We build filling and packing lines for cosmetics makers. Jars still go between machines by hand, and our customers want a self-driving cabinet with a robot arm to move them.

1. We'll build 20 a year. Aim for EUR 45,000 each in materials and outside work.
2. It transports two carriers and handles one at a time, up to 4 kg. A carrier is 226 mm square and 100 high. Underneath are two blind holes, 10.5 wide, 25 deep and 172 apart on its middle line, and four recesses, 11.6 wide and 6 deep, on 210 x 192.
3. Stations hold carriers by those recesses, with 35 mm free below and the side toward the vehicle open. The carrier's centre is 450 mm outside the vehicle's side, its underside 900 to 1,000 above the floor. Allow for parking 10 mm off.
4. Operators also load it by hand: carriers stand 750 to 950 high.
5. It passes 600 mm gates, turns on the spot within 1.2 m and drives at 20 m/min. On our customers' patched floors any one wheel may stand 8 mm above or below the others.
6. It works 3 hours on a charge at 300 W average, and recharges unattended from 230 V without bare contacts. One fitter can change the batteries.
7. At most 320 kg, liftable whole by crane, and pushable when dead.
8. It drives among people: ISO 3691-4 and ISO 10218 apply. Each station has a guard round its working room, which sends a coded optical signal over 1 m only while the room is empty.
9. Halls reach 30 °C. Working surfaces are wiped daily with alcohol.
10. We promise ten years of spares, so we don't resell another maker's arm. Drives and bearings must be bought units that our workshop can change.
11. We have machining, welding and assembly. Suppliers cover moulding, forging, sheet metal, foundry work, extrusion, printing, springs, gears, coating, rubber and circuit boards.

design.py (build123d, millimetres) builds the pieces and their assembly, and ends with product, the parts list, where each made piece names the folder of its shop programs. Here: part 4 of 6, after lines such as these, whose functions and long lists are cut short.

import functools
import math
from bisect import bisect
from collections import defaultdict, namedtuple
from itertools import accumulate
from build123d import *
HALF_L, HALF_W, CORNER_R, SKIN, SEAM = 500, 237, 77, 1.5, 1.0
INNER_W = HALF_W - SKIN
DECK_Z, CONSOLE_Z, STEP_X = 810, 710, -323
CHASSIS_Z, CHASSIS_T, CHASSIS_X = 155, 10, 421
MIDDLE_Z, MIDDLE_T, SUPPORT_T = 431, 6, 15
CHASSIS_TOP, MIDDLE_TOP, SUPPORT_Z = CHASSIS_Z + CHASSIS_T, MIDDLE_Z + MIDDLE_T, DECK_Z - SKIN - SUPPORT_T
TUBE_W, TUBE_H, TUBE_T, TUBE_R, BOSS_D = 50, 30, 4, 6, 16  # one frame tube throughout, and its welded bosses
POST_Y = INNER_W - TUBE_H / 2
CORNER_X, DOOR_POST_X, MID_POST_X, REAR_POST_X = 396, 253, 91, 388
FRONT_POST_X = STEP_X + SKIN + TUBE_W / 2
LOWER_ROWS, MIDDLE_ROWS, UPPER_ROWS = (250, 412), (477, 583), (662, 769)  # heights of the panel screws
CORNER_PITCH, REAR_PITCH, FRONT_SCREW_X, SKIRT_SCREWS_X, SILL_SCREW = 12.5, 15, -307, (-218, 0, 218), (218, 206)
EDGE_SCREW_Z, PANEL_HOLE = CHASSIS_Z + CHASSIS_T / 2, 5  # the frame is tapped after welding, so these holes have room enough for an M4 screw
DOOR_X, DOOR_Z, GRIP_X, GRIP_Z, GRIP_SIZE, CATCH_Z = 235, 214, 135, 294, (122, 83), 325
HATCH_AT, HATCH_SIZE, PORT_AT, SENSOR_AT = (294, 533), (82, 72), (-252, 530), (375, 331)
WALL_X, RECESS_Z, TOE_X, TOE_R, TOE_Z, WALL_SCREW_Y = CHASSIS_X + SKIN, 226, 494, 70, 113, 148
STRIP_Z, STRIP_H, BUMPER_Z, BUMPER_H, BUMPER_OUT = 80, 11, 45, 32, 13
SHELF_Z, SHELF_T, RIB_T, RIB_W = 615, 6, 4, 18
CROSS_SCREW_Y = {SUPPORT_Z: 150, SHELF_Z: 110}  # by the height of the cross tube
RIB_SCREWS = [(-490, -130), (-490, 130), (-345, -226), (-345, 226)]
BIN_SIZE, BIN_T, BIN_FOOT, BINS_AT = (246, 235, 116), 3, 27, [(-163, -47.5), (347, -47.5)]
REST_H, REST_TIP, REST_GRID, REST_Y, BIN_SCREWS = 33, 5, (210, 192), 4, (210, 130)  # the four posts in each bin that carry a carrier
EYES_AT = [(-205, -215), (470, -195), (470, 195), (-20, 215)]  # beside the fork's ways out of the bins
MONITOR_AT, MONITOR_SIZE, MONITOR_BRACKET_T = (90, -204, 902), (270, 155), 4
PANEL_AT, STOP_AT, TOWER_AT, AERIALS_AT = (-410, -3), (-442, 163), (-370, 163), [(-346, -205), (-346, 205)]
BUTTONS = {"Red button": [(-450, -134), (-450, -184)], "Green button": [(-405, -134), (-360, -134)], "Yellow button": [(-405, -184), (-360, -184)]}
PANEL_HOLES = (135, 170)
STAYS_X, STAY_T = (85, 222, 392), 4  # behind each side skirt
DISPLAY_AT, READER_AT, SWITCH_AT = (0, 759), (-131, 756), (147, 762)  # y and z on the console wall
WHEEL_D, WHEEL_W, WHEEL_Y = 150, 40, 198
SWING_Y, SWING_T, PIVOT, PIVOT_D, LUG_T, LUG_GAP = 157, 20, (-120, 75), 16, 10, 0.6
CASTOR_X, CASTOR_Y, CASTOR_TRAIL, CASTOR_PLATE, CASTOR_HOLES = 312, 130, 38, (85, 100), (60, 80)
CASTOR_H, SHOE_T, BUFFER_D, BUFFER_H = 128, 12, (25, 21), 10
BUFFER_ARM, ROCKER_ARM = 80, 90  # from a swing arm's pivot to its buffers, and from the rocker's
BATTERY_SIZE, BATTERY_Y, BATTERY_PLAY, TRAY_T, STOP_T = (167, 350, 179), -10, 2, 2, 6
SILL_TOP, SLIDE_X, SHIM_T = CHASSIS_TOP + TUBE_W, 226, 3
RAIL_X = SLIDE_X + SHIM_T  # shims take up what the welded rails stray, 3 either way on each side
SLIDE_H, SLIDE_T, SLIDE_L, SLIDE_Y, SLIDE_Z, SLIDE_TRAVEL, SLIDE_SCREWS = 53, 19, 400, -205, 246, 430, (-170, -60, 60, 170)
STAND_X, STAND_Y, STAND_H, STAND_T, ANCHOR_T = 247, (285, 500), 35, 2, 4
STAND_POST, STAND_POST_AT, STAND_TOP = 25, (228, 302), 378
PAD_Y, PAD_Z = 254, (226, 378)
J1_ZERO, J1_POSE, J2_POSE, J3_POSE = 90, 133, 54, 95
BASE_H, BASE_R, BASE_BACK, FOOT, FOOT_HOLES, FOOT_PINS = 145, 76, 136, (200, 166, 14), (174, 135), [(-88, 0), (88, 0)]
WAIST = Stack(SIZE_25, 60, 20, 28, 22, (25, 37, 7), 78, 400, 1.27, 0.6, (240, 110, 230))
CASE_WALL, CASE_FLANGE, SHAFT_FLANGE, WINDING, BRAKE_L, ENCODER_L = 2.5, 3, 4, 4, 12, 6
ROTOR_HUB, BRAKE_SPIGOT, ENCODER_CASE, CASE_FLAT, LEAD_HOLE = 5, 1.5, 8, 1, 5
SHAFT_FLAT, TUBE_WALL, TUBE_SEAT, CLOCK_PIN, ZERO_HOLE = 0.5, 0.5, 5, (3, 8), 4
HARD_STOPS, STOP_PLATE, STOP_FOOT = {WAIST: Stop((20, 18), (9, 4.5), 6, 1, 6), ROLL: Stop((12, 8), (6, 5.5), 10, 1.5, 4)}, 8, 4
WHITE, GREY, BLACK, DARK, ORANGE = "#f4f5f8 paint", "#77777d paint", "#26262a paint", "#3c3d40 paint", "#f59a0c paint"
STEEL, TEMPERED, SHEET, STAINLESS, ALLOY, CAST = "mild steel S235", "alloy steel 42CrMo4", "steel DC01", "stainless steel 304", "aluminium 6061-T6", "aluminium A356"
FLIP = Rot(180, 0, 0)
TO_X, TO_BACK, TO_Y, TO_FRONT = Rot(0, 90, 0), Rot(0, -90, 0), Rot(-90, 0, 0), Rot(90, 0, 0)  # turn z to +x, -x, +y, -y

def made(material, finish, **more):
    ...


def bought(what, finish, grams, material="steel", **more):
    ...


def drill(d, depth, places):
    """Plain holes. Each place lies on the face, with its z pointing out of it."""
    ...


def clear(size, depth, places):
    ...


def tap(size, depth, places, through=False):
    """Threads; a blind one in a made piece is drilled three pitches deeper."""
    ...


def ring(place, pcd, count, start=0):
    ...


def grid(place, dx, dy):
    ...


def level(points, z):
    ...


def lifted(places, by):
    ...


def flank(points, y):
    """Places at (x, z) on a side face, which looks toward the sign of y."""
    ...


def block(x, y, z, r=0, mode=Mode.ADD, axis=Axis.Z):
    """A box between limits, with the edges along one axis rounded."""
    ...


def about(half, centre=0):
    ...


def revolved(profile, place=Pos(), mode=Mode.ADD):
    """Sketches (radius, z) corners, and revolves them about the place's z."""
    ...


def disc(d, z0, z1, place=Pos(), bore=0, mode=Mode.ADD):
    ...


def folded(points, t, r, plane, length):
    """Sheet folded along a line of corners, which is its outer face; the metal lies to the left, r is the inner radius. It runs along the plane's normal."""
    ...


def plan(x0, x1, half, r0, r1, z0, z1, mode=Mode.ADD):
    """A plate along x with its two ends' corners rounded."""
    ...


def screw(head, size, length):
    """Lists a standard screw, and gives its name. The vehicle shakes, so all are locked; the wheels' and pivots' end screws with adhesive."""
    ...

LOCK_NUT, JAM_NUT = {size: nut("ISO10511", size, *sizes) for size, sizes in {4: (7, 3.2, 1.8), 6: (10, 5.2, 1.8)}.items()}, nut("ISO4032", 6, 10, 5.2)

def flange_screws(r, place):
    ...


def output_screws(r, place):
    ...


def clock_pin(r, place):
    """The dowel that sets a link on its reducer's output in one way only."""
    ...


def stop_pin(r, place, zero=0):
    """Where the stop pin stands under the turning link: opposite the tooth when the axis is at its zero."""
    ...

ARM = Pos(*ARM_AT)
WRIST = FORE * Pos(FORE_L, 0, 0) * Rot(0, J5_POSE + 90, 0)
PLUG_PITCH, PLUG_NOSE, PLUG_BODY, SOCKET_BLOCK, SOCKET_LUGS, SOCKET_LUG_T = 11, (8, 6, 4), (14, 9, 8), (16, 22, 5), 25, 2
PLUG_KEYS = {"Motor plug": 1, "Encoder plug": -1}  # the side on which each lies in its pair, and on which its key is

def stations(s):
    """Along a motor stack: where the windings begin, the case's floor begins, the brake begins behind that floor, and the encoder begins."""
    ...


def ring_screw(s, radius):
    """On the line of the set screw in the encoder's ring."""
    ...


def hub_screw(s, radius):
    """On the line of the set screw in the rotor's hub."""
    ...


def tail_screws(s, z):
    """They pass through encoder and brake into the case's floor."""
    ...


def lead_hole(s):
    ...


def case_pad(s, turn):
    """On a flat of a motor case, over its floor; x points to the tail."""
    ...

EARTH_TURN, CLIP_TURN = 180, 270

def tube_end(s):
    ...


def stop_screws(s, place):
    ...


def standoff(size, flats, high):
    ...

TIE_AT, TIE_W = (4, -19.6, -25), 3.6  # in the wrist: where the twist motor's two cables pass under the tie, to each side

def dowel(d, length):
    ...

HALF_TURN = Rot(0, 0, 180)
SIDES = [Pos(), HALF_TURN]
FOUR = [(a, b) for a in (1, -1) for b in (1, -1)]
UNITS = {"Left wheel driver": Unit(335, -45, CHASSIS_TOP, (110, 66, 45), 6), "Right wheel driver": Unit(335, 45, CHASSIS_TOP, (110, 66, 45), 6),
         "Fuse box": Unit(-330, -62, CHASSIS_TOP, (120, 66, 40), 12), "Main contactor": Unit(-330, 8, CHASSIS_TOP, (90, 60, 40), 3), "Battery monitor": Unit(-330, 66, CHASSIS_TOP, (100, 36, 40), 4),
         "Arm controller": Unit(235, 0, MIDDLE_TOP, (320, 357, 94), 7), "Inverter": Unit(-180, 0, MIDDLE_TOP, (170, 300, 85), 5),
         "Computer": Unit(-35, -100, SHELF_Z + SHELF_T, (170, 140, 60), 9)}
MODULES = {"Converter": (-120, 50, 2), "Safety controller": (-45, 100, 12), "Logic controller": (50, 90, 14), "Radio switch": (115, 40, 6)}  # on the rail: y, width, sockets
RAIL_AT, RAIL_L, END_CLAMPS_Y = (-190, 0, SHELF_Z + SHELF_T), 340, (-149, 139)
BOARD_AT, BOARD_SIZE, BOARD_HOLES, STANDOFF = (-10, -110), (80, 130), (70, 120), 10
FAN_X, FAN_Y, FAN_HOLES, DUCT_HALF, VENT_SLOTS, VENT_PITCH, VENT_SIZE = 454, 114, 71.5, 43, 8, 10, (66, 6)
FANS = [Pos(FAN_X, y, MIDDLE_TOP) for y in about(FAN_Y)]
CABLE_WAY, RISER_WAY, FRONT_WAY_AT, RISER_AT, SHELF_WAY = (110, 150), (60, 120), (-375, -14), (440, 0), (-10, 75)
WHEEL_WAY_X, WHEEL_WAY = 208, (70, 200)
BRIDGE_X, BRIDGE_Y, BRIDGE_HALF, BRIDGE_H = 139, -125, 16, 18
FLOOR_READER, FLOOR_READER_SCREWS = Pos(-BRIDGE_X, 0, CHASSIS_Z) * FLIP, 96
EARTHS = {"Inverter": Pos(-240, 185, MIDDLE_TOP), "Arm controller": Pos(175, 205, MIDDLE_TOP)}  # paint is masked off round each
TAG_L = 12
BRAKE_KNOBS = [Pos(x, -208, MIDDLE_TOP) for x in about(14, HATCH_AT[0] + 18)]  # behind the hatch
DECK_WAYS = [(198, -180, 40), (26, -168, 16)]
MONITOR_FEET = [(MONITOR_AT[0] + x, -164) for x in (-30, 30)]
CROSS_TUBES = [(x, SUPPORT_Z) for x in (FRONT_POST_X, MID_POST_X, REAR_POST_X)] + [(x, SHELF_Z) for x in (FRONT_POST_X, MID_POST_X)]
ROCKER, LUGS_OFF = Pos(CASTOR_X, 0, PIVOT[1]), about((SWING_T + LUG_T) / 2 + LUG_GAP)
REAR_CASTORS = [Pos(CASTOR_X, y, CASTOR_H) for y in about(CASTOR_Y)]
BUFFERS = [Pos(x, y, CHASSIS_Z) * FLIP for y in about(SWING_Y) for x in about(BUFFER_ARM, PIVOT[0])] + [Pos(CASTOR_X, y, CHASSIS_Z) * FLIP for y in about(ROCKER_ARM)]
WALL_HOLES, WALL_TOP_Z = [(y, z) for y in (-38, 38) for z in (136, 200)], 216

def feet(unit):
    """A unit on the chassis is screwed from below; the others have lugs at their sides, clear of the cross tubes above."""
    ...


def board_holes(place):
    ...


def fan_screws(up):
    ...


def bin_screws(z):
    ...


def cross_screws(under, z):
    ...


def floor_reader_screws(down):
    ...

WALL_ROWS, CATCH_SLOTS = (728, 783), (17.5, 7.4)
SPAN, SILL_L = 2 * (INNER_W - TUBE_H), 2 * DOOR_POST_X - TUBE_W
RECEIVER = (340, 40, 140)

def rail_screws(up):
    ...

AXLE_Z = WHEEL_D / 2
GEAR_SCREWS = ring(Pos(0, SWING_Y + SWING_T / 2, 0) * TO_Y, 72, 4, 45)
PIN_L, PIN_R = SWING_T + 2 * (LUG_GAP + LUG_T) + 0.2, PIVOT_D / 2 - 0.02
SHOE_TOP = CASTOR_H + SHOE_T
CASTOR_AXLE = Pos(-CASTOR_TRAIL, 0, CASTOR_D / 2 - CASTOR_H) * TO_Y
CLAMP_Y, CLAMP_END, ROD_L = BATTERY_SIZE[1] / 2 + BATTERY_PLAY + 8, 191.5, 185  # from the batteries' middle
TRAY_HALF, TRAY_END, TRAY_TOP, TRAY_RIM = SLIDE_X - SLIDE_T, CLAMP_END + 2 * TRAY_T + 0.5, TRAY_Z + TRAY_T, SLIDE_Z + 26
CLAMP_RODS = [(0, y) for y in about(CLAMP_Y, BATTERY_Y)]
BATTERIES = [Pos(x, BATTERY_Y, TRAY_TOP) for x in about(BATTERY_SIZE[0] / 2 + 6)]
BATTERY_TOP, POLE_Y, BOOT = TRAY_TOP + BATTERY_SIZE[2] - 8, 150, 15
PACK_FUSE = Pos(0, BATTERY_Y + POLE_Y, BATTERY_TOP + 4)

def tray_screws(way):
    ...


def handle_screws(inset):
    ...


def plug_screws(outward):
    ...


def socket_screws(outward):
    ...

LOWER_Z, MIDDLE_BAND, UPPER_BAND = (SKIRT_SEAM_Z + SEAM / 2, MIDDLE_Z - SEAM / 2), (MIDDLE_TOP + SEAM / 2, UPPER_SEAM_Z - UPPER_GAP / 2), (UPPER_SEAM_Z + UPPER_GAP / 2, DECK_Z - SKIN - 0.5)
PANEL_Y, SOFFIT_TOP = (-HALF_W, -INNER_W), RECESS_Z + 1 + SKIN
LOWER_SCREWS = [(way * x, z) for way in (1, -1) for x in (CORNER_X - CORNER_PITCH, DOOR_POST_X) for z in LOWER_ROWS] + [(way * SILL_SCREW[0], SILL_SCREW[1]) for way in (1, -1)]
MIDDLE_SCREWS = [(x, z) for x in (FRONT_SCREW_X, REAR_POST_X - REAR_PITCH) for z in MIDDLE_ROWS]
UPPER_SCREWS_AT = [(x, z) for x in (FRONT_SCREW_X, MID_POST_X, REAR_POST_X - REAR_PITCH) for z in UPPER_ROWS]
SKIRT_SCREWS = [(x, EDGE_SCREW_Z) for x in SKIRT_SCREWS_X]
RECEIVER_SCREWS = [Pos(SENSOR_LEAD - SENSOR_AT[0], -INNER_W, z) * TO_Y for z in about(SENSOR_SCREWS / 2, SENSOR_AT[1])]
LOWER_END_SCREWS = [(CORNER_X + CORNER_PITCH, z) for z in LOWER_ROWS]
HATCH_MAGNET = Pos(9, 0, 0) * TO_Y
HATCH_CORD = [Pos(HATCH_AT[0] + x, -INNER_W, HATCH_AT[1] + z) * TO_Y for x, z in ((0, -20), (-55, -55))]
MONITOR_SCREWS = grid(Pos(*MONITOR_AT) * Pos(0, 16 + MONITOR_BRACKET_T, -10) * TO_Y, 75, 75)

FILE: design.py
@made(STAINLESS, "polished stainless steel")
def make_console_plate():
    with BuildPart() as part:
        plan(-HALF_L, STEP_X - 0.5, HALF_W, CORNER_R, 1, CONSOLE_Z - SKIN, CONSOLE_Z)
        block(about(62, PANEL_AT[0]), about(94, PANEL_AT[1]), (CONSOLE_Z - SKIN, CONSOLE_Z), 2, Mode.SUBTRACT)
        clear(3, SKIN, grid(Pos(*PANEL_AT, CONSOLE_Z), *PANEL_HOLES))
        drill(22.3, SKIN, level([at for spots in BUTTONS.values() for at in spots] + [STOP_AT, TOWER_AT], CONSOLE_Z))
        drill(10.2, SKIN, level(AERIALS_AT, CONSOLE_Z))
        clear(4, SKIN, level(RIB_SCREWS, CONSOLE_Z))
    return part.part


def on_wall(y, z):
    return Pos(STEP_X, y, z) * TO_BACK


WALL_SCREWS = [on_wall(y, z) for y in about(POST_Y) for z in WALL_ROWS]
WALL_UNITS = {"Status display": (DISPLAY_AT, (72, 171, 6), 50), "Card reader": (READER_AT, (58, 62, 7), 18), "Main switch": (SWITCH_AT, (50, 50, 20), 14)}


@made(STAINLESS, "polished stainless steel")
def make_console_wall():
    with BuildPart() as part:
        block((STEP_X, STEP_X + SKIN), about(INNER_W - 0.5), (CONSOLE_Z - 8, UPPER_BAND[1]), 1, axis=Axis.X)
        drill(PANEL_HOLE, SKIN, WALL_SCREWS)
        for (y, z), _, spread in WALL_UNITS.values():
            clear(3, SKIN, [on_wall(y + dy, z - 14) for dy in about(spread)])
            drill(15, SKIN, [on_wall(y, z - 14)])
    return part.part


def wall_unit(name):
    _, (high, wide, deep), spread = WALL_UNITS[name]
    with BuildPart() as part:
        block(about(high / 2), about(wide / 2), (0, deep), 3)
        disc(14.6, -4, 0, Pos(-14, 0, 0), 12)  # its cable's bush
        tap(3, 5, [Pos(-14, y, 0) * FLIP for y in about(spread)])
        if deep > 10:
            disc(24, deep, deep + 3)
            block(about(11), about(3), (deep + 3, deep + 13), 2)
    return part.part


@bought("status display 24 V 3 W", "#4c4c4e plastic", 220, "ABS")
def make_status_display():
    return wall_unit("Status display")


@bought("card reader 24 V 1 W", "#4c4c4e plastic", 60, "ABS")
def make_card_reader():
    return wall_unit("Card reader")


@bought("rotary main switch 24 V 20 A, surface mounted", "#ececf0 plastic", 90, "PA6")
def make_main_switch():
    return wall_unit("Main switch")


@bought("7 inch colour touch panel 24 V 8 W", "#4e5e68 plastic", 600, "ABS")
def make_touch_panel():
    with BuildPart() as part:
        block(about(73), about(100), (0, 6), 4)
        block(about(61.5), about(93.5), (-30, 0), 2.5)
        tap(3, 5, grid(FLIP, *PANEL_HOLES))
        block(about(50), about(80), (5.5, 6), mode=Mode.SUBTRACT)
    return part.part


def panel_part(profile, neck=22, deep=40):
    """A turned head above the console on a threaded neck."""
    with BuildPart() as part:
        revolved([(0, -deep), (neck / 2 - 1, -deep), (neck / 2 - 1, -12), (neck / 2, -12), (neck / 2, 0), *profile])
    return part.part


def neck(d, pitch):
    return [{"male": True, "d": d, "pitch": pitch, "from": [0, 0, 0], "to": [0, 0, -12]}]


for name, colour in zip(BUTTONS, ("#c2414b", "#3f9b4f", "#cfc653")):
    bought(f"push button 22 mm, 24 V, {name.split()[0].lower()}", f"{colour} plastic", 35, "PA6", threads=neck(22, 1))(lambda: panel_part([(14.5, 0), (14.5, 7), (13, 9), (11.5, 9), (11.5, 11), (0, 11.5)]), name)


@bought("emergency stop button 22 mm, 40 mm mushroom, two break contacts, 24 V", "#d8363c plastic", 70, "PA6", threads=neck(22, 1))
def make_stop_button():
    return panel_part([(14.5, 0), (14.5, 10), (10, 12), (10, 20), (20, 22), (20, 28), (14, 32), (0, 33)])


@bought("guard ring for a stop button, 76 x 34", "#e3cb45 plastic", 35, "PA6")
def make_stop_guard():
    with BuildPart() as part:
        revolved([(11.15, 0), (38, 0), (36, 34), (33, 34), (33, 2), (11.15, 2)])
        with BuildSketch(Plane.XZ), Locations((0, 34)):  # a round finger notch toward each flank
            SlotOverall(40, 32, rotation=90)
        extrude(amount=40, both=True, mode=Mode.SUBTRACT)
    return part.part


TOWER, TIER_Z, TIER_H = "signal tower 25 mm, three tiers, LED 24 V 3 W", 52, 24


@bought(TOWER, "#b4b2b6 plastic", 80, "ABS", threads=neck(22, 1))
def make_tower_foot():
    return panel_part([(14, 0), (14, 4), (12.5, 5), (12.5, TIER_Z), (0, TIER_Z)], deep=16)


def tier(high):
    with BuildPart() as part:
        disc(25, 0, high)
        chamfer(part.edges().filter_by(GeomType.CIRCLE), 0.6)
    return part.part


TIERS = {"Green tier": "#57b073", "Amber tier": "#dd9d35", "Red tier": "#a13d55"}
for name, colour in TIERS.items():
    bought(TOWER, f"{colour} plastic", 15, "PC")(lambda: tier(TIER_H), name)


@bought(TOWER, "#cfcdd2 plastic", 5, "ABS")
def make_tower_cap():
    return tier(10)


@bought("WLAN rod aerial, panel mounted", "#f4f4f4 plastic", 30, "ABS", threads=neck(10, 1))
def make_aerial():
    return panel_part([(7, 0), (7, 6), (4.5, 8), (4.5, 48), (6.5, 50), (6, 126), (4, 129), (0, 129)], 10, 16)


def ring_nut(d):
    with BuildPart() as part:
        disc(d + 6, 0, 4, bore=d)
    return part.part


for d in (22, 16, 10):
    bought(f"ring nut M{d}x1", "black plastic", d // 5, "PA6", threads=[{"male": False, "d": d, "pitch": 1, "from": [0, 0, 0], "to": [0, 0, 4]}])(lambda d=d: ring_nut(d), f"Ring nut M{d}")


# ======== Electrics
def socket_row(size, count):
    """Keyed sockets on top of a case, in one or two rows along its longer side."""
    rows = (-20, 20) if count > 7 else (0,)
    each = math.ceil(count / len(rows))
    spots = [((k - (each - 1) / 2) * min(max(size[:2]) / each, 30), row) for row in rows for k in range(each)][:count]
    return [Vector(*(spot if size[0] > size[1] else spot[::-1]), size[2] + 8) for spot in spots]


def cased(name, fins=0):
    unit = UNITS[name]
    long, wide, high = unit.size
    with BuildPart() as part:
        block(about(long / 2), about(wide / 2), (0, high), 3)
        for at in socket_row(unit.size, unit.sockets):
            block(about(7, at.X), about(7, at.Y), (high, at.Z), 1)
        for k in range(fins):
            for y in about(wide / 2):
                block(about(long / 2 - 10), about(3, y), about(2, (k + 1) * high / (fins + 1)), mode=Mode.SUBTRACT)
        holes = [Pos(-unit.x, -unit.y, -unit.z) * place for place in feet(unit)]
        if unit.z == CHASSIS_TOP:
            tap(4, 7, [place * FLIP for place in holes])
        else:
            block(about(0.3 * long + 8), about(wide / 2 + 12), (0, 2), 3)
            clear(4, 2, lifted(holes, 2))
    return part.part


WHEEL_DRIVER = "CANopen servo driver 24 V 30 A peak, with separate logic supply, brake output, safe stop and safe torque off"
for name, what, finish, grams, fins in (("Left wheel driver", WHEEL_DRIVER, "black", 450, 4), ("Right wheel driver", WHEEL_DRIVER, "black", 450, 4),
                                        ("Fuse box", "fuse box 32 V with negative bar: branches 80, 20, 20, 25, 25, 10 and 1 A", "black plastic", 450, 0),
                                        ("Main contactor", "safety contactor 24 V 60 A, two poles in series, with mirror contact, precharge resistor and coil suppressor", "grey plastic", 550, 0),
                                        ("Battery monitor", "battery monitor 24 V with 200 A shunt and serial output", "#2a4f8f plastic", 250, 0),
                                        ("Arm controller", "six-axis arm controller 230 V 1200 W, 2800 W peak, with servo drivers, safe stop, safe speed and position limits, brake outputs, release input and fans", "#c9c9c4 paint", 11000, 8),
                                        ("Inverter", "sine-wave inverter 24 V to 230 V 1500 W, 3000 W peak, with fan, residual current breaker, remote switch and low-battery cut-off", "#2a4f8f paint", 4800, 7),
                                        ("Computer", "fanless industrial computer 24 V 30 W, with gyro and CAN port", "black", 2000, 6)):
    bought(what, finish, grams, "aluminium")(lambda name=name, fins=fins: cased(name, fins), name)


@bought("top-hat rail EN 60715, 35 x 7.5, 340 long", "zinc steel", 110)
def make_equipment_rail():
    with BuildPart() as part:
        block(about(13.5), about(RAIL_L / 2), (0, 7.5))
        block(about(17.5), about(RAIL_L / 2), (6.5, 7.5))
        block(about(12.5), about(RAIL_L / 2), (1, 7.5), mode=Mode.SUBTRACT)
        clear(4, 1, level([(0, y) for y in about(RAIL_L / 2 - 10)], 1))
    return part.part


@bought("end clamp for a 35 mm top-hat rail, with its screw", "grey plastic", 12, "PA6")
def make_end_clamp():
    with BuildPart() as part:
        block(about(22), about(4), (4, 34), 1)
        block(about(17.5), about(4), (6.5, 7.5), mode=Mode.SUBTRACT)
        block(about(16), about(4), (4, 7), mode=Mode.SUBTRACT)
    return part.part


TAGS = {4: (8.5, 0.8, 4, TAG_L), 3: (6, 0.6, 2.8, 10)}  # by the screw: ring, its thickness, barrel, length


def ring_terminal(size):
    eye, t, barrel, long = TAGS[size]
    with BuildPart() as part:
        disc(eye, 0, t)
        block((0, long - 4), about(barrel / 2 - 0.3), (0, t))
        disc(barrel, long - 5, long, Pos(0, 0, barrel / 2) * TO_X)
        disc(size + 0.3, 0, t, mode=Mode.SUBTRACT)
    return part.part


@bought("crimp ring terminal M4, 1.5-2.5 mm2, bare", "tin", 0.8, "copper, tinned")
def make_earth_tag():
    return ring_terminal(4)


@bought("crimp ring terminal M3, 0.25-1 mm2, bare", "tin", 0.4, "copper, tinned")
def make_small_earth_tag():
    return ring_terminal(3)


def edge_strip(size, t):
    """Lines a cable window."""
    long, wide = size[0] / 2, size[1] / 2
    with BuildPart() as part:
        block(about(long + 5), about(wide + 5), (0, 2), 17)
        block(about(long), about(wide), (-t - 2, 0), 12)
        block(about(long - 2), about(wide - 2), (-t - 2, 2), 10, Mode.SUBTRACT)
    return part.part


for name, size, t in (("Edge strip", CABLE_WAY, MIDDLE_T), ("Chassis edge strip", WHEEL_WAY, CHASSIS_T)):
    bought(f"rubber grommet strip for a {t} mm edge, self-adhesive, cut to length", "black rubber", 25 + 2 * t, "rubber")(lambda size=size, t=t: edge_strip(size, t), name)


@bought("brush cable entry for a 60 x 120 window, self-adhesive", "black plastic", 45, "PA6")
def make_riser_brush():
    """Keeps the fans from drawing air up the riser."""
    with BuildPart() as part:
        add(edge_strip(RISER_WAY, MIDDLE_T))
        block(about(RISER_WAY[0] / 2), about(RISER_WAY[1] / 2), (0, 2), 12)
        block(about(4), about(RISER_WAY[1] / 2 - 12), (0, 2), 3, Mode.SUBTRACT)
    return part.part


def module_size(name):
    return 110, MODULES[name][1], 85


def module(name):
    size = module_size(name)
    with BuildPart() as part:
        block(about(size[0] / 2), about(size[1] / 2), (4, size[2]), 2)
        block(about(17.5), about(size[1] / 2), (6.5, 7.5), mode=Mode.SUBTRACT)  # the clip grips the rail's lips
        block(about(16), about(size[1] / 2), (4, 7), mode=Mode.SUBTRACT)
        for at in socket_row(size, MODULES[name][2]):
            block(about(6, at.X), about(7, at.Y), (size[2], at.Z), 1)
    return part.part


for name, what, finish, grams in (("Converter", "DC/DC converter 24 V to 24 V 120 W, cuts off under 21 V, with rail clip", "aluminium", 550), ("Safety controller", "safety controller 24 V 5 W, two channels, with rail clip", "#d9b21c plastic", 450),
                                  ("Logic controller", "programmable controller 24 V 8 W, with rail clip", "#55585c plastic", 500), ("Radio switch", "Ethernet switch with WLAN client 24 V 6 W, with rail clip", "#2f5d50 plastic", 400)):
    bought(what, finish, grams, "ABS")(lambda name=name: module(name), name)


@made("FR4", "green")
def make_distribution_board():
    with BuildPart() as part:
        block(about(BOARD_SIZE[0] / 2), about(BOARD_SIZE[1] / 2), (0, 1.6))
        drill(3.2, 1.6, board_holes(Pos(0, 0, 1.6)))
    return part.part


@bought("hexagon standoff M3 x 10, male and female", "brass", 2, "brass", threads=[{"male": True, "d": 3, "pitch": 0.5, "from": [0, 0, 0], "to": [0, 0, -6]}])
def make_standoff():
    return standoff(3, 5.5, STANDOFF)


@bought("fan 80 x 25, 24 V 3 W, 64 m3/h, with finger guard", "black plastic", 90, "PBT-GF30")
def make_fan():
    with BuildPart() as part:
        block(about(40), about(40), (0, 25), 4)
        disc(76, 0, 25, mode=Mode.SUBTRACT)
        disc(32, 2, 25)
        for k in range(7):
            add(Solid.make_box(26, 16, 1.2, Plane((12, -8, -0.6))).moved(Rot(0, 0, 360 * k / 7) * Pos(-2, 0, 12) * Rot(40, 0, 0)))
        block(about(39), about(2), (22, 25))
        block(about(2), about(39), (22, 25))
        clear(4, 25, grid(Pos(0, 0, 25), FAN_HOLES, FAN_HOLES))
    return part.part


@bought("inductive charging receiver 24 V 20 A, plastic face", "#e4e4e6 plastic", 3200, "PA6")
def make_charging_receiver():
    long, deep, high = RECEIVER
    with BuildPart() as part:
        block(about(long / 2), (INNER_W - deep, INNER_W - 0.5), (0, high), 3)
        block(about(long / 2 + 16), about(TUBE_H / 2 - 3, POST_Y), (0, 3), 3)
        block(about(long / 2 - 10), (INNER_W - 1, HALF_W), about(high / 2 - 18, high / 2 + 12), 2, axis=Axis.Y)
        clear(4, 3, level([(x, POST_Y) for x in about(long / 2 + 8)], 3))
    return part.part


def grommet(d, bore, t=SKIN):
    with BuildPart() as part:
        revolved([(bore / 2, 3), (d / 2 + 3, 2), (d / 2 + 3, 0), (d / 2, 0), (d / 2, -t), (d / 2 + 1.5, -t), (d / 2 + 1, -t - 2), (bore / 2, -t - 2)])
    return part.part


DECK_BORES = {"power": (-5, 16), "data": (11, 6)}  # off the grommet's middle along x, and diameter


@bought("rubber grommet for a 40 hole, bores 16 and 6, slit", "black rubber", 12, "rubber")
def make_deck_grommet():
    """The arm's plugs pass through the hole before the grommet is put round their cables."""
    with BuildPart() as part:
        add(grommet(DECK_WAYS[0][2], 0))
        for x, d in DECK_BORES.values():
            disc(d, -5, 5, Pos(x, 0, 0), mode=Mode.SUBTRACT)
    return part.part


@bought("rubber grommet for a 16 hole, bore 10", "black rubber", 1.5, "rubber")
def make_small_grommet():
    return grommet(DECK_WAYS[1][2], 10)


@bought("rubber grommet for a 13 hole, bore 7", "black rubber", 1, "rubber")
def make_stand_grommet():
    return grommet(13, 7, STAND_T)


# ======== Charging stand
STAND_POSTS = [Pos(x, STAND_POST_AT[1], STAND_H) for x in about(STAND_POST_AT[0])]
PAD_BACK, PAD_ROWS = STAND_POST_AT[1] - STAND_POST / 2, (PAD_Z[0] + 25, PAD_Z[1] - 25)
PAD_WAY_Z = PAD_Z[0] + 11
STAND_FEET = [Pos(x, STAND_Y[0], 0) for x in about(STAND_X - 25)]
STAND_EARTH = Pos(-135, STAND_Y[0] + STAND_T, 16) * TO_Y * HALF_TURN


@made(STAINLESS, "stainless steel")
def make_stand_base():
    bend = 2 * STAND_T
    with BuildPart() as part:
        folded([(STAND_Y[1], 0), (STAND_Y[1], STAND_H), (STAND_Y[0], STAND_H), (STAND_Y[0], 0)], STAND_T, STAND_T, Plane.YZ.offset(bend - STAND_X), 2 * (STAND_X - bend))
        folded([(STAND_X, 0), (STAND_X, STAND_H), (-STAND_X, STAND_H), (-STAND_X, 0)], STAND_T, STAND_T, Plane.XZ.offset(bend - STAND_Y[1]), STAND_Y[1] - STAND_Y[0] - 2 * bend)
        drill(13, STAND_T, STAND_POSTS + [Pos(-STAND_X + 60, STAND_Y[1], 16) * TO_Y])
        clear(4, STAND_T, [Pos(-STAND_X + x, STAND_Y[1], 16) * TO_Y for x in (25, 95)] + [foot * Pos(x, 0, 16) * TO_FRONT for foot in STAND_FEET for x in (-10, 10)] + [STAND_EARTH])
    return part.part

@made(STAINLESS, "stainless steel")
def make_stand_post():
    with BuildPart() as part:
        with BuildSketch():
            RectangleRounded(STAND_POST, STAND_POST, 3)
            RectangleRounded(STAND_POST - 4, STAND_POST - 4, 1, mode=Mode.SUBTRACT)
        extrude(amount=STAND_TOP - STAND_H)
        clear(5, STAND_POST, flank([(0, z - STAND_H) for z in PAD_ROWS], STAND_POST / 2))
        drill(17, 2, flank([(0, PAD_WAY_Z - STAND_H)], -STAND_POST / 2))
    return part.part


@made(STEEL, BLACK)
def make_stand_anchor():
    """For an M10 anchor bolt in the floor."""
    with BuildPart() as part:
        folded([(-48, 0), (0, 0), (0, 28)], ANCHOR_T, ANCHOR_T, Plane.YZ.offset(-18), 36)
        drill(11, ANCHOR_T, [Pos(0, -32, ANCHOR_T)])
        tap(4, ANCHOR_T, flank([(x, 16) for x in (-10, 10)], 1e-9), through=True)
    return part.part


PAD = "inductive charging pad 230 V 700 W"


@bought(PAD, "#c3c4c6 paint", 6500, "aluminium")
def make_charging_pad():
    with BuildPart() as part:
        block(about(STAND_X + 3), (PAD_Y, PAD_BACK), PAD_Z, 3)
        block(about(STAND_POST_AT[0] - 15), (PAD_BACK, PAD_BACK + 24), PAD_Z, 3)
        block(about(178), (PAD_BACK + 20, PAD_BACK + 24), about(40, 313), mode=Mode.SUBTRACT)
        tap(5, 12, flank([(x, z) for x in about(STAND_POST_AT[0]) for z in PAD_ROWS], PAD_BACK))
        for place in flank([(x, PAD_WAY_Z) for x in about(STAND_POST_AT[0])], PAD_BACK):
            disc(16.4, 0, 3, place, 14)  # its cables' bushes
    return part.part


@bought(PAD, "#58595b paint", 400, "aluminium")
def make_pad_heat_sink():
    with BuildPart() as part:
        block(about(178), (PAD_BACK + 20, PAD_BACK + 22), about(40, 313))
    return part.part


def post_lamp():
    with BuildPart() as part:
        block(about(STAND_POST / 2 - 2.2), about(STAND_POST / 2 - 2.2), (-12, 0), 1)
        block(about(STAND_POST / 2), about(STAND_POST / 2), (0, 3), 3)
        revolved([(0, 3), (9, 3), (8, 9), (4, 12), (0, 12)])
    return part.part


for name, colour in (("Green", "#9fd6a4"), ("Red", "#e0808a")):
    bought(f"tube-end pilot lamp 24 V, {name.lower()}", f"{colour} plastic", 12, "PC")(post_lamp, f"{name} stand lamp")


@bought("mains inlet 230 V with switch and fuse, surface mounted", "#1e1e20 plastic", 120, "PA6 V0")
def make_stand_inlet():
    with BuildPart() as part:
        block(about(55), (0, 16), about(15), 3, axis=Axis.Y)
        for x in (-28, 22):
            block(about(18, x), (10, 16), about(9), 2, Mode.SUBTRACT, Axis.Y)
        tap(4, 7, flank([(x, 0) for x in about(35)], -1e-9))
    return part.part


# ======== Putting it together, step by step
PLACES, BODIES, JOINS, GROUPS = defaultdict(list), defaultdict(list, chassis=[]), [], [[]]
JOINTS, COUPLES, DRIVES, STOPS, WHEELS, PLUGS, SOCKETS, CLIPS = [], [], [], [], [], {}, {}, {}
UP, DOWN = (0, 0, 1), (0, 0, -1)


def out(place):
    return Plane(place).z_dir


def rounded(v):
    return [round(c, 4) + 0.0 for c in Vector(v)]


def copy_at(name, place, body):
    PLACES[name].append(place)
    BODIES[body].append(f"{name}-{len(PLACES[name])}")
    return BODIES[body][-1]


def step(copies, way, travel, then=None, **more):
    """The copies come from that way; "then" is a further move on their way out."""
    moves = {"path": [rounded(Vector(way) * travel), list(then)]} if then else {"from": rounded(way), "travel": travel} if way else {}
    GROUPS[-1].append({"put": list(copies), **moves, **more})
    return copies


def put(name, places, way=UP, travel=60, body="chassis", to=(), how=None, then=None):
    """One step with copies of one piece, each joined to the copies under "to"."""
    copies = step([copy_at(name, place, body) for place in (places if isinstance(places, list) else [places])], way, travel, then)
    JOINS.extend([copy, other, how] for copy in copies for other in ([to] if isinstance(to, str) else to))
    return copies if isinstance(places, list) else copies[0]


def unit(parts, way, travel=60):
    """The parts of one bought unit, each with its place and body, in one step."""
    return step([copy_at(*part) for part in parts], way, travel)


def fasten(head, size, length, places, body="chassis", travel=0, then=None):
    return put(screw(head, size, length), places, out(places[0]), travel or length + 8, body, then=then)


def aside():
    GROUPS.append([])


def bring(name, way, travel, then=None):
    steps = GROUPS.pop()
    GROUPS[-1].append({"group": name, "steps": steps})
    step([f"@{name}"], way, travel, then)


def hinge(name, on, moves, place, **more):
    JOINTS.append({"name": name, "type": "hinge", "on": on, "moves": moves, "at": rounded(place.position), "axis": rounded(out(place)), **more})


def within(frame, places):
    return [frame * place for place in places]


def build_frame():
    """One weldment, powder coated as a whole."""
    chassis = put("Chassis plate", Pos(), None)
    lugs = [[put("Pivot lug", Pos(PIVOT[0], y + dy, PIVOT[1]), DOWN, to=chassis, how="weld") for dy in LUGS_OFF] for y in about(SWING_Y)]
    lugs.append([put("Pivot lug", ROCKER * Pos(dx, 0, 0) * Rot(0, 0, 90), DOWN, to=chassis, how="weld") for dx in LUGS_OFF])
    facing = {1: HALF_TURN, -1: Pos()}
    posts = put("Corner post", [Pos(a * CORNER_X, b * POST_Y, CHASSIS_TOP) * facing[b] for a, b in FOUR], to=chassis, how="weld")
    posts += put("Door post", [Pos(a * DOOR_POST_X, b * POST_Y, CHASSIS_TOP) * facing[b] for a, b in FOUR], to=chassis, how="weld")
    put("Skirt stay", [side * Pos(way * x, 0, 0) for side in SIDES for way in (1, -1) for x in STAYS_X], DOWN, to=chassis, how="weld")
    put("Cable bridge", [Pos(x, BRIDGE_Y, 0) for x in about(BRIDGE_X)], to=chassis, how="weld")
    put("Sill", within_sides(Pos(SILL_L / 2, -POST_Y, SILL_TOP - TUBE_W / 2) * TO_BACK), travel=280, to=chassis, how="weld")
    for way, pair in ((1, posts[4:6]), (-1, posts[6:])):
        rail = put("Battery rail", Pos(way * (RAIL_X + TUBE_H / 2), SPAN / 2, SLIDE_Z) * Rot(0, 0, 90) * TO_BACK, travel=220, to=pair, how="weld")
    put("Socket bracket", Pos(), travel=120, to=rail, how="weld")
    middle = put("Middle plate", Pos(), to=posts, how="weld")
    pairs = {FRONT_POST_X: put("Front post", [Pos(FRONT_POST_X, y, MIDDLE_TOP) for y in about(POST_Y)], to=middle, how="weld")}
    for name, x in (("Middle post", MID_POST_X), ("Rear post", REAR_POST_X)):
        pairs[x] = put(name, [Pos(x, b * POST_Y, MIDDLE_TOP) * facing[b] for b in (-1, 1)], to=middle, how="weld")
    for x, top in CROSS_TUBES[::-1]:
        tube = put("Cross tube", Pos(x, -SPAN / 2, top - TUBE_H / 2) * TO_Y, (-1, 0, 0), to=pairs[x], how="weld")
        put("Frame boss", [Pos(x, y, top) for y in about(CROSS_SCREW_Y[top])], to=tube, how="weld")
    return lugs


def within_sides(place):
    return [side * place for side in SIDES]


def fit_castor(k, place, on):
    swivel, wheel = f"castor {k} swivel", f"castor {k} wheel"
    parts = unit([("Castor plate", place * Rot(0, 0, 90), on), ("Castor fork", place, swivel), ("Castor wheel", place, wheel)], DOWN)
    fasten("Cap", 8, 12, grid(place * Pos(0, 0, -3) * FLIP, *CASTOR_HOLES), on)
    hinge(swivel, on, swivel, place)
    hinge(wheel, swivel, wheel, place * CASTOR_AXLE)
    WHEELS.append([wheel, parts[2]])


def fit_pivot(head, lug):
    put("Pivot pin", head, out(head), 50, to=lug, how="glue")
    put("Large washer", head * Pos(0, 0, -PIN_L) * FLIP, -out(head), 20)
    fasten("Cap", 6, 12, [head * Pos(0, 0, -PIN_L - 2) * FLIP])


def build_running_gear(lugs):
    buffers = put("Buffer", BUFFERS, DOWN, 30)
    sweep, rock = (round(math.degrees(math.atan((CHASSIS_Z - BUFFER_H - SHOE_TOP) / (arm + BUFFER_D[1] / 2))), 2) for arm in (BUFFER_ARM, ROCKER_ARM))
    for k, (side, way) in enumerate((("left", -1), ("right", 1))):
        swing, wheel, frame, across = f"{side} swing arm", f"{side} wheel", Pos(0, 0, AXLE_Z) * (FLIP if way < 0 else Pos()), (0, way, 0)
        pivot, front = Pos(PIVOT[0], way * SWING_Y, PIVOT[1]) * TO_Y, Pos(-CASTOR_X, way * CASTOR_Y, CASTOR_H)
        hinge(swing, "chassis", swing, pivot, range=[-sweep, sweep], holds_by="load")  # it swings only where the floor isn't flat
        aside()
        arm = put("Swing arm", Pos(0, way * SWING_Y, AXLE_Z), None, body=swing)
        shoe = put("Castor shoe", front, body=swing, to=arm, how="weld")
        put("Pivot bush", pivot * Pos(0, 0, -SWING_T / 2) * Rot(0, 0, 90), across, 30, swing, arm, "press")
        fit_castor(1 + k, front, swing)
        motor = unit([("Wheel gearmotor", frame, swing), ("Wheel shaft", frame, wheel)], (0, -way, 0), 90)
        fasten("Cap", 6, 30, within(frame, GEAR_SCREWS), swing)
        _, tyre = unit([("Drive wheel", frame, wheel), ("Drive tyre", frame, wheel)], across, 50)
        end = frame * Pos(0, WHEEL_Y + WHEEL_W / 2 - 6, 0) * TO_Y
        put("Large washer", end, across, 20, wheel)
        fasten("Cap", 6, 12, lifted([end], 2), wheel)
        bring(f"{side} drive", DOWN, 160)
        fit_pivot(Pos(PIVOT[0], way * (SWING_Y - PIN_L / 2 + 0.1), PIVOT[1]) * (TO_FRONT if way > 0 else TO_Y), lugs[k][way < 0])
        STOPS.extend([{"joint": swing, "at": sweep, "between": [shoe, buffers[2 * k]]}, {"joint": swing, "at": -sweep, "between": [arm, buffers[2 * k + 1]]}])
        hinge(wheel, swing, wheel, Pos(0, way * WHEEL_Y, AXLE_Z) * TO_Y)
        DRIVES.append({"joint": wheel, "by": motor, "rated": 20, "peak": 60, "speed": 320, "brake": True})
        WHEELS.append([wheel, tyre])
    hinge("rocker", "chassis", "rocker", ROCKER * TO_X, range=[-rock, rock], holds_by="load")  # it too swings only where the floor isn't flat
    aside()
    web = put("Rocker web", ROCKER, None, body="rocker")
    plate = put("Rocker plate", Pos(CASTOR_X, 0, CASTOR_H), body="rocker", to=web, how="weld")
    put("Pivot bush", ROCKER * TO_X * Pos(0, 0, -SWING_T / 2), (1, 0, 0), 30, "rocker", web, "press")
    for k, place in enumerate(REAR_CASTORS, 3):
        fit_castor(k, place, "rocker")
    bring("rear castors", DOWN, 160)
    fit_pivot(ROCKER * Pos(0.1 - PIN_L / 2, 0, 0) * TO_BACK, lugs[2][0])
    STOPS.extend({"joint": "rocker", "at": at, "between": [plate, buffer]} for at, buffer in zip(about(rock), buffers[4:]))
    put("Floor reader", FLOOR_READER, DOWN)
    fasten("Cap", 4, 10, floor_reader_screws(3))


def build_drawer():
    """Built on the bench with its slides, and pushed in between the rails."""
    aside()
    tray = put("Battery tray", Pos(), None, body="drawer")
    put("Battery stop", [Pos(0, BATTERY_Y, TRAY_TOP) * side for side in SIDES], body="drawer", to=tray, how="weld")
    slides = {}
    for way, runner in ((1, "rear runner"), (-1, "front runner")):
        place = Pos(way * SLIDE_X, SLIDE_Y, SLIDE_Z) * Rot(0, 90 + 90 * way, 0)
        slides[runner] = unit([("Slide outer rail", place, "chassis"), ("Slide middle rail", place, runner), ("Slide inner rail", place, "drawer")], (way, 0, 0), 20)
        fasten("Button", 5, 6, tray_screws(way), "drawer")
    put("Drawer handle", Pos(), (0, -1, 0), 20, "drawer")
    fasten("Button", 5, 10, handle_screws(TRAY_T), "drawer")
    put("Drawer plug", Pos(), (1, 0, 0), 20, "drawer")
    fasten("Button", 4, 8, plug_screws(TRAY_T), "drawer")
    put("Clamp rod", level(CLAMP_RODS, TRAY_TOP + 0.5 + ROD_L), UP, 20, "drawer")
    put(JAM_NUT, level(CLAMP_RODS, TRAY_TOP + STOP_T), UP, ROD_L, "drawer")
    for place in BATTERIES:
        put("Battery", place, UP, 200, "drawer", tray, "rests")
        put("Pole terminal", [place * Pos(0, y, BATTERY_SIZE[2] - 8) for y in about(POLE_Y)], UP, 20, "drawer")
    put("Battery clamp", Pos(), body="drawer")
    put(LOCK_NUT[6], level(CLAMP_RODS, BATTERY_TOP + 4), UP, 20, "drawer")
    put("Pack fuse", PACK_FUSE, UP, 20, "drawer")
    fasten("Button", 4, 6, [PACK_FUSE * Pos(0, y, 2) for y in about(19)], "drawer")
    bring("battery drawer", (0, -1, 0), 460)
    for way in (1, -1):
        screws = [Pos(way * SLIDE_X, y, SLIDE_Z) * Rot(0, 90 * way, 0) * Rot(0, 0, math.copysign(90, y)) for y in SLIDE_SCREWS]
        for place in screws:
            put("Shim pack", place, Plane(place).x_dir * -1, 45, then=(0, 0, 60))
        put("Shim pack", lifted(screws, SHIM_T + TUBE_H), (way, 0, 0), 20)
        fasten("Cap", 5, 40, lifted(screws, 2 * SHIM_T + TUBE_H))
    front, rear, first = slides["front runner"], slides["rear runner"], {"door": 700}
    for name, on, rails in (("front runner", "chassis", front[:2]), ("rear runner", "chassis", rear[:2]), ("drawer", "front runner", front[1:])):
        JOINTS.append({"name": name, "type": "slide", "on": on, "moves": name, "at": [0, SLIDE_Y, SLIDE_Z], "axis": [0, -1, 0], "range": [0, SLIDE_TRAVEL / 2], "after": first, "holds_by": rails})
        STOPS.extend({"joint": name, "at": at, "between": rails} for at in (0, SLIDE_TRAVEL / 2))
        first = {**first, name: SLIDE_TRAVEL / 2}


def build_electrics():
    put("Edge strip", Pos(*FRONT_WAY_AT, MIDDLE_TOP), to="Middle plate-1", how="glue")
    for x in about(WHEEL_WAY_X):
        put("Chassis edge strip", Pos(x, 0, CHASSIS_TOP), UP, 20, to="Chassis plate-1", how="glue", then=(math.copysign(400, x), 0, 0))
    put("Drawer socket", Pos(), (1, 0, 0), 60, then=(0, -420, 0))
    fasten("Button", 4, 10, socket_screws(4))
    build_drawer()
    put("Earth tag", list(EARTHS.values()))
    fasten("Button", 4, 8, lifted(EARTHS.values(), 0.8))
    for name, u in UNITS.items():
        if u.z > SHELF_Z:
            shelf = put("Shelf", Pos(), (-1, 0, 0), 500)
            fasten("Cap", 8, 16, cross_screws(SHELF_Z, SHELF_Z + SHELF_T))
            put("Edge strip", Pos(*SHELF_WAY, SHELF_Z + SHELF_T), to=shelf, how="glue")
        put(name, Pos(u.x, u.y, u.z), (math.copysign(1, u.x - 1), 0, 0) if u.z < SHELF_Z else UP, 420 if u.z < SHELF_Z else 200)
        if u.z == CHASSIS_TOP:
            fasten("Cap", 4, 16, [place * FLIP for place in lifted(feet(u), -CHASSIS_T)])
        else:
            fasten("Cap", 4, 8, lifted(feet(u), 2), travel=u.size[2] + 25)
        if name == "Inverter":
            holes = board_holes(Pos(*BOARD_AT, MIDDLE_TOP))
            put("Standoff", holes, UP, 20)
            put("Distribution board", Pos(*BOARD_AT, MIDDLE_TOP + STANDOFF))
            fasten("Cap", 3, 6, lifted(holes, STANDOFF + 1.6))
    put("Riser brush", Pos(*RISER_AT, MIDDLE_TOP), to="Middle plate-1", how="glue")
    put("Fan", FANS)
    fasten("Cap", 4, 30, fan_screws(25))
    put("Brake knob", BRAKE_KNOBS, UP, 40)
    put("Ring nut M16", lifted(BRAKE_KNOBS, -MIDDLE_T - 4), DOWN, 30)
    rail = put("Equipment rail", Pos(*RAIL_AT))
    for y, name in sorted([(y, name) for name, (y, _, _) in MODULES.items()] + [(y, "End clamp") for y in END_CLAMPS_Y]):
        put(name, Pos(*RAIL_AT) * Pos(0, y, 0), (0, 1, 0), 400, to=rail, how="clamp")
    fasten("Button", 4, 8, rail_screws(1))
    put("Charging receiver", Pos(0, 0, SILL_TOP), (0, 1, 0))
    fasten("Button", 4, 8, level([(x, POST_Y) for x in about(RECEIVER[0] / 2 + 8)], SILL_TOP + 3))


def build_console():
    aside()
    put("Console wall", Pos(), None)
    for name, ((y, z), _, spread) in WALL_UNITS.items():
        put(name, on_wall(y, z), (-1, 0, 0))
        fasten("Button", 3, 6, [on_wall(y + dy, z - 14) * Pos(0, 0, -SKIN) * FLIP for dy in about(spread)])
    bring("console wall", (-1, 0, 0), 200)
    fasten("Button", 4, 8, WALL_SCREWS)
    aside()
    cover = put("Console cover", HALF_TURN, None)
    put("Console rib", [Pos(0, 0, z) * HALF_TURN for z in (MIDDLE_TOP, CONSOLE_Z - SKIN - RIB_T)], (1, 0, 0), 200, to=cover, how="weld")
    aside()
    put("Console plate", Pos(), None)
    put("Touch panel", Pos(*PANEL_AT, CONSOLE_Z))
    fasten("Button", 3, 6, grid(Pos(*PANEL_AT, CONSOLE_Z - SKIN) * FLIP, *PANEL_HOLES))
    for name, spots in BUTTONS.items():
        put(name, level(spots, CONSOLE_Z))
    put("Stop guard", Pos(*STOP_AT, CONSOLE_Z))
    put("Stop button", Pos(*STOP_AT, CONSOLE_Z + 2))
    tower = Pos(*TOWER_AT, CONSOLE_Z)
    unit([("Tower foot", tower, "chassis"), *((name, tower * Pos(0, 0, TIER_Z + k * TIER_H), "chassis") for k, name in enumerate([*TIERS, "Tower cap"]))], UP)
    put("Aerial", level(AERIALS_AT, CONSOLE_Z))
    put("Ring nut M22", level([at for spots in BUTTONS.values() for at in spots] + [STOP_AT, TOWER_AT], CONSOLE_Z - SKIN - 4), DOWN, 45)
    put("Ring nut M10", level(AERIALS_AT, CONSOLE_Z - SKIN - 4), DOWN, 20)
    bring("console top", UP, 60)
    fasten("Button", 4, 8, level(RIB_SCREWS, CONSOLE_Z))
    bring("console", (-1, 0, 0), 200)
    fasten("Cap", 4, 10, [place * FLIP for place in level(RIB_SCREWS, MIDDLE_Z)])


def build_deck():
    support = put("Support plate", Pos())
    fasten("Sunk", 8, 30, cross_screws(SUPPORT_Z, SUPPORT_Z + SUPPORT_T))
    put(dowel(6, 20), within(ARM, level(FOOT_PINS, -12)), to=support, how="glue")
    skin = put("Deck skin", Pos())
    for k, place in enumerate(level(EYES_AT, DECK_Z), 1):
        swivel = f"lifting eye {k}"
        unit([("Lifting eye bolt", place, "chassis"), ("Lifting eye", place, swivel)], UP)
        hinge(swivel, "chassis", swivel, place)
    put("Lifting eye nut", [place * FLIP for place in level(EYES_AT, SUPPORT_Z)], DOWN, 30)
    for name, (x, y, _) in zip(("Deck grommet", "Small grommet"), DECK_WAYS):
        put(name, Pos(x, y, DECK_Z), to=skin, how="snap")


def build_fittings():
    aside()
    put("Monitor bracket", Pos(), None)
    put("Monitor", Pos(*MONITOR_AT), (0, -1, 0))
    fasten("Button", 4, 10, MONITOR_SCREWS)
    bring("monitor", UP, 60)
    fasten("Button", 4, 12, level(MONITOR_FEET, DECK_Z + MONITOR_BRACKET_T))
    for k, place in enumerate(level(BINS_AT, DECK_Z), 1):
        aside()
        put("Bin", place, None)
        put("Rest post", grid(place * Pos(0, REST_Y, BIN_T), *REST_GRID))
        fasten("Sunk", 3, 10, grid(place * Pos(0, REST_Y, 0) * FLIP, *REST_GRID))
        bring(f"bin {k}", UP, 130)
    fasten("Button", 4, 12, bin_screws(DECK_Z + BIN_T))


def build_covers():
    for way in (1, -1):
        catch = Pos(way * (DOOR_POST_X - TUBE_W / 2), -INNER_W, CATCH_Z) * Rot(0, -90 * way, 0)
        magnet = unit([("Door catch", catch, "chassis"), ("Door magnet", catch, "chassis")], (0, -1, 0))[1]
        fasten("Button", 3, 8, grid(catch * Pos(0, CATCH_SLOTS[1], 3), 2 * CATCH_SLOTS[0], 0))
    for side, end, name in zip(SIDES, ("rear", "front"), ("Lower panel", "Charging panel")):
        along, across = out(side * TO_X), out(side * TO_FRONT)
        aside()
        wall = put("Recess wall", side, None)
        band = put("Toe band", side, along, to=wall, how="weld")
        put("Toe lid", side, along, 80, to=[wall, band], how="weld")
        put("Small grommet", [side * Pos(CHASSIS_X, 0, z) * TO_BACK for z in (STRIP_Z, BUMPER_Z)], -along, 20, to=wall, how="snap")
        put("Scanner plate", side, along, 80)
        unit([(name, side, "chassis") for name in ("Scanner", "Scanner window", "Scanner display")], along, 80)
        fasten("Button", 4, 10, [side * Pos(CHASSIS_X, y, z) * TO_BACK for y, z in WALL_HOLES])
        put("Light strip", [side * Pos(0, 0, STRIP_Z) * turn for turn in (Pos(), FLIP)], along, 90, to=band, how="glue")
        put("End bumper", side, along, 120, to=band, how="glue")
        bring(f"{end} skirt", along, 60)
        fasten("Button", 5, 12, [side * Pos(WALL_X, y, EDGE_SCREW_Z) * TO_X for y in about(WALL_SCREW_Y)])
        fasten("Button", 4, 8, [side * Pos(WALL_X, y, WALL_TOP_Z) * TO_X for y in about(POST_Y)])
        aside()
        cover = put("Lower end cover", side, None)
        soffit = put("Soffit", side, DOWN, to=cover, how="weld")
        if end == "rear":
            put("Air duct", [Pos(FAN_X, y, SOFFIT_TOP) for y in about(FAN_Y)], -along, 100, to=[cover, soffit], how="weld")
        bring(f"{end} cover", along, 120)
        for y in about(HALF_W):
            fasten("Button", 4, 8, within(side, flank(LOWER_END_SCREWS, y)))
        skirt = put("Side skirt", side, across)
        put("Side bumper", side, across, to=skirt, how="glue")
        fasten("Button", 4, 10, within(side, flank(SKIRT_SCREWS, -HALF_W)))
        if end == "rear":
            put(name, side, across)
        else:
            aside()
            put(name, side, None)
            put("Guard receiver", Pos(SENSOR_AT[0], HALF_W, SENSOR_AT[1]), across, 20)
            fasten("Button", 3, 6, within(side, RECEIVER_SCREWS))
            bring("charging side", across, 60)
        fasten("Button", 4, 8, within(side, flank(LOWER_SCREWS, -HALF_W)))
    door = put("Battery door", Pos(), (0, -1, 0), body="door")
    put("Door grip", [Pos(x, -HALF_W, GRIP_Z) for x in about(GRIP_X)], (0, -1, 0), body="door", to=door, how="glue")
    JOINTS.append({"name": "door", "type": "slide", "on": "chassis", "moves": "door", "at": [0, -HALF_W, CATCH_Z], "axis": [0, -1, 0], "range": [0, 700], "loose": True, "holds_by": [magnet, door]})
    aside()
    sheet = put("Hatch panel", Pos(), None)
    places = [Pos(HATCH_AT[0], -INNER_W, HATCH_AT[1]) * Rot(0, turn, 0) * Pos(-HATCH_SIZE[0] / 2 - 2, 0, 0) for turn in (0, 180)]
    catches = put("Hatch catch", places, (0, 1, 0), to=sheet, how="glue")
    magnets = [put("Hatch magnet", place * HATCH_MAGNET, (0, -1, 0), to=catch, how="glue") for place, catch in zip(places, catches)]
    put("Service socket", Pos(PORT_AT[0], -HALF_W, PORT_AT[1]), (0, -1, 0), to=sheet, how="snap")
    hatch = put("Hatch", Pos(), (0, -1, 0), to=magnets, how="magnet")
    for place, host in zip(HATCH_CORD, (hatch, sheet)):
        put("Small cable clip", place, (0, 1, 0), to=host, how="glue")
    bring("hatch side", (0, -1, 0), 60)
    over = Pos(0, HALF_W + INNER_W, 0)
    put("Middle panel", over, (0, 1, 0))
    put("Upper panel", Pos(), (0, -1, 0))
    put("Upper panel", over, (0, 1, 0))
    put("Middle end cover", Pos(), (1, 0, 0), 130)
    put("Upper end cover", Pos(), (1, 0, 0), 130)
    for y in about(HALF_W):
        fasten("Button", 4, 8, flank(MIDDLE_SCREWS + UPPER_SCREWS_AT + [(REAR_POST_X + REAR_PITCH, z) for z in MIDDLE_ROWS + UPPER_ROWS], y))

def build_stack(name, s, fixed, moving, on, moves, wall, link):
    """A reducer with its motor, brake and encoder in line, built on the bench and set into the link. fixed and moving are the output face in either link."""
    r, spin, back, (_, floor, brake, end) = s.reducer, f"{name.lower()} rotor", -out(fixed), stations(s)
    aside()
    gear = unit([(f"{name} reducer housing", fixed, on), (f"{name} reducer output", moving, moves), (f"{name} reducer input", fixed, spin)], None)
    shaft = put(f"{name} rotor shaft", fixed, back, 20, spin)
    fasten("Cap", 3, 8, ring(fixed * Pos(0, 0, -r.end - SHAFT_FLANGE) * FLIP, r.in_pcd, 6), spin)
    rotor = put(f"{name} rotor", fixed, back, 60, spin)
    fasten("Set", 3, 4, [fixed * hub_screw(s, s.shaft / 2 - SHAFT_FLAT + 4)], spin)
    aside()
    case = put(f"{name} motor case", fixed, None, body=on)
    put("Lead bush", fixed * lead_hole(s), out(fixed * lead_hole(s)), 10, on, case, "press")
    stator = put(f"{name} stator", fixed, -back, 60, on, case, "glue")
    tag = fixed * case_pad(s, EARTH_TURN)
    put("Small earth tag", tag, out(tag), 10, on)
    fasten("Button", 3, 6, lifted([tag], TAGS[3][1]), on)
    bring(f"{name.lower()} motor", back, 80)  # guided on two studs in the reducer, against the magnets' pull
    fasten("Cap", 3, 8, ring(fixed * Pos(0, 0, -r.back - CASE_FLANGE) * FLIP, s.case_pcd, 4, 45), on)
    race = fixed * Pos(0, 0, floor - 1 - s.tail[2])
    rings = unit([(f"{name} tail bearing inner ring", race, spin), (f"{name} tail bearing outer ring", race, on)], back, 35)
    JOINS.append([rings[0], shaft, "press"])
    unit([(f"{name} brake", fixed, on), (f"{name} brake disc", fixed, spin)], back, 30)
    encoder = unit([(f"{name} encoder reader", fixed, on), (f"{name} encoder ring", fixed, spin)], back, 20)
    fasten("Set", 3, 4, [fixed * ring_screw(s, s.tail[0] / 2 - SHAFT_FLAT + 4)], spin, s.od / 2)
    if s.bore:
        fasten("Cap", 3, 30 if s is WAIST else 25, within(fixed, tail_screws(s, end - ENCODER_CASE)), on)
        put(f"{name} tube bush", fixed, back, 20, on, encoder[0], "press")
    else:  # the harness is drawn out of the wrist's mouth, plugged and tied, and drawn back as the drive goes in
        fit_socket("twist", fixed * Pos(0, 0, end - ENCODER_CASE) * FLIP * Rot(0, 0, 90), on, 30)
        tie = step([copy_at("Cable tie", WRIST * Pos(0, 0, TIE_AT[2]), on)], None, 0, in_place="tied")
        JOINS.append([tie[0], f"{name} brake-1", "tie"])
    bring(f"{name.lower()} drive", -back, 140)
    top, under = fixed * Pos(0, 0, r.flange - r.seat), HARD_STOPS[s].screws // 2 if s.bore else 0
    if s.bore:
        put(f"{name} stop segment", top, -back, 30, on)
        fasten("Sunk", r.screw, {9: 25, 7: 16}[r.flange], stop_screws(s, top * Pos(0, 0, STOP_FOOT)), on)
    fasten("Cap", r.screw, {9: 20, 7: 12, 5: 10}[r.flange], flange_screws(r, top)[under:r.screws - under], on)
    aside()
    host = put(link, wall[0], None, body=moves)
    put(dowel(*CLOCK_PIN), clock_pin(r, moving) * Pos(0, 0, -CLOCK_PIN[1] / 2), back, 10, moves, host, "glue")
    if s.bore:
        tube = put(f"{name} cable tube", moving, back, 20, moves, host, "glue")
        for mouth in (moving * Pos(0, 0, wall[1]), moving * Pos(0, 0, tube_end(s)) * FLIP):
            put(f"{name} edge bush", mouth, out(mouth), 130, moves, tube, "press")
        place = stop_pin(r, moving, J1_ZERO if s is WAIST else 0)
        put(f"{name} stop sleeve", place, back, 10, moves, put(f"{name} stop pin", place, back, 30, moves, host, "glue"), "press")
    bring(link.lower(), -back, 140 if s.bore else 30)
    fasten("Cap", r.out_screw, wall[2], output_screws(r, moving * Pos(0, 0, wall[1])), moves)
    hinge(spin, on, spin, fixed)
    COUPLES.append({"follows": spin, "drive": name.lower(), "ratio": -r.ratio, "between": [gear[2], gear[1]], "unit": True})
    return [stator, rotor]


def plug_in(axis, place, body, host, way=None):
    """An axis's two plugs, in the sockets that lie at that place."""
    PLUGS[axis] = {name: place * Pos(0, key * PLUG_PITCH / 2, 0) for name, key in PLUG_KEYS.items()}
    for name, at in PLUGS[axis].items():
        put(name, at, out(place), 6, body, host, "snap", then=way)
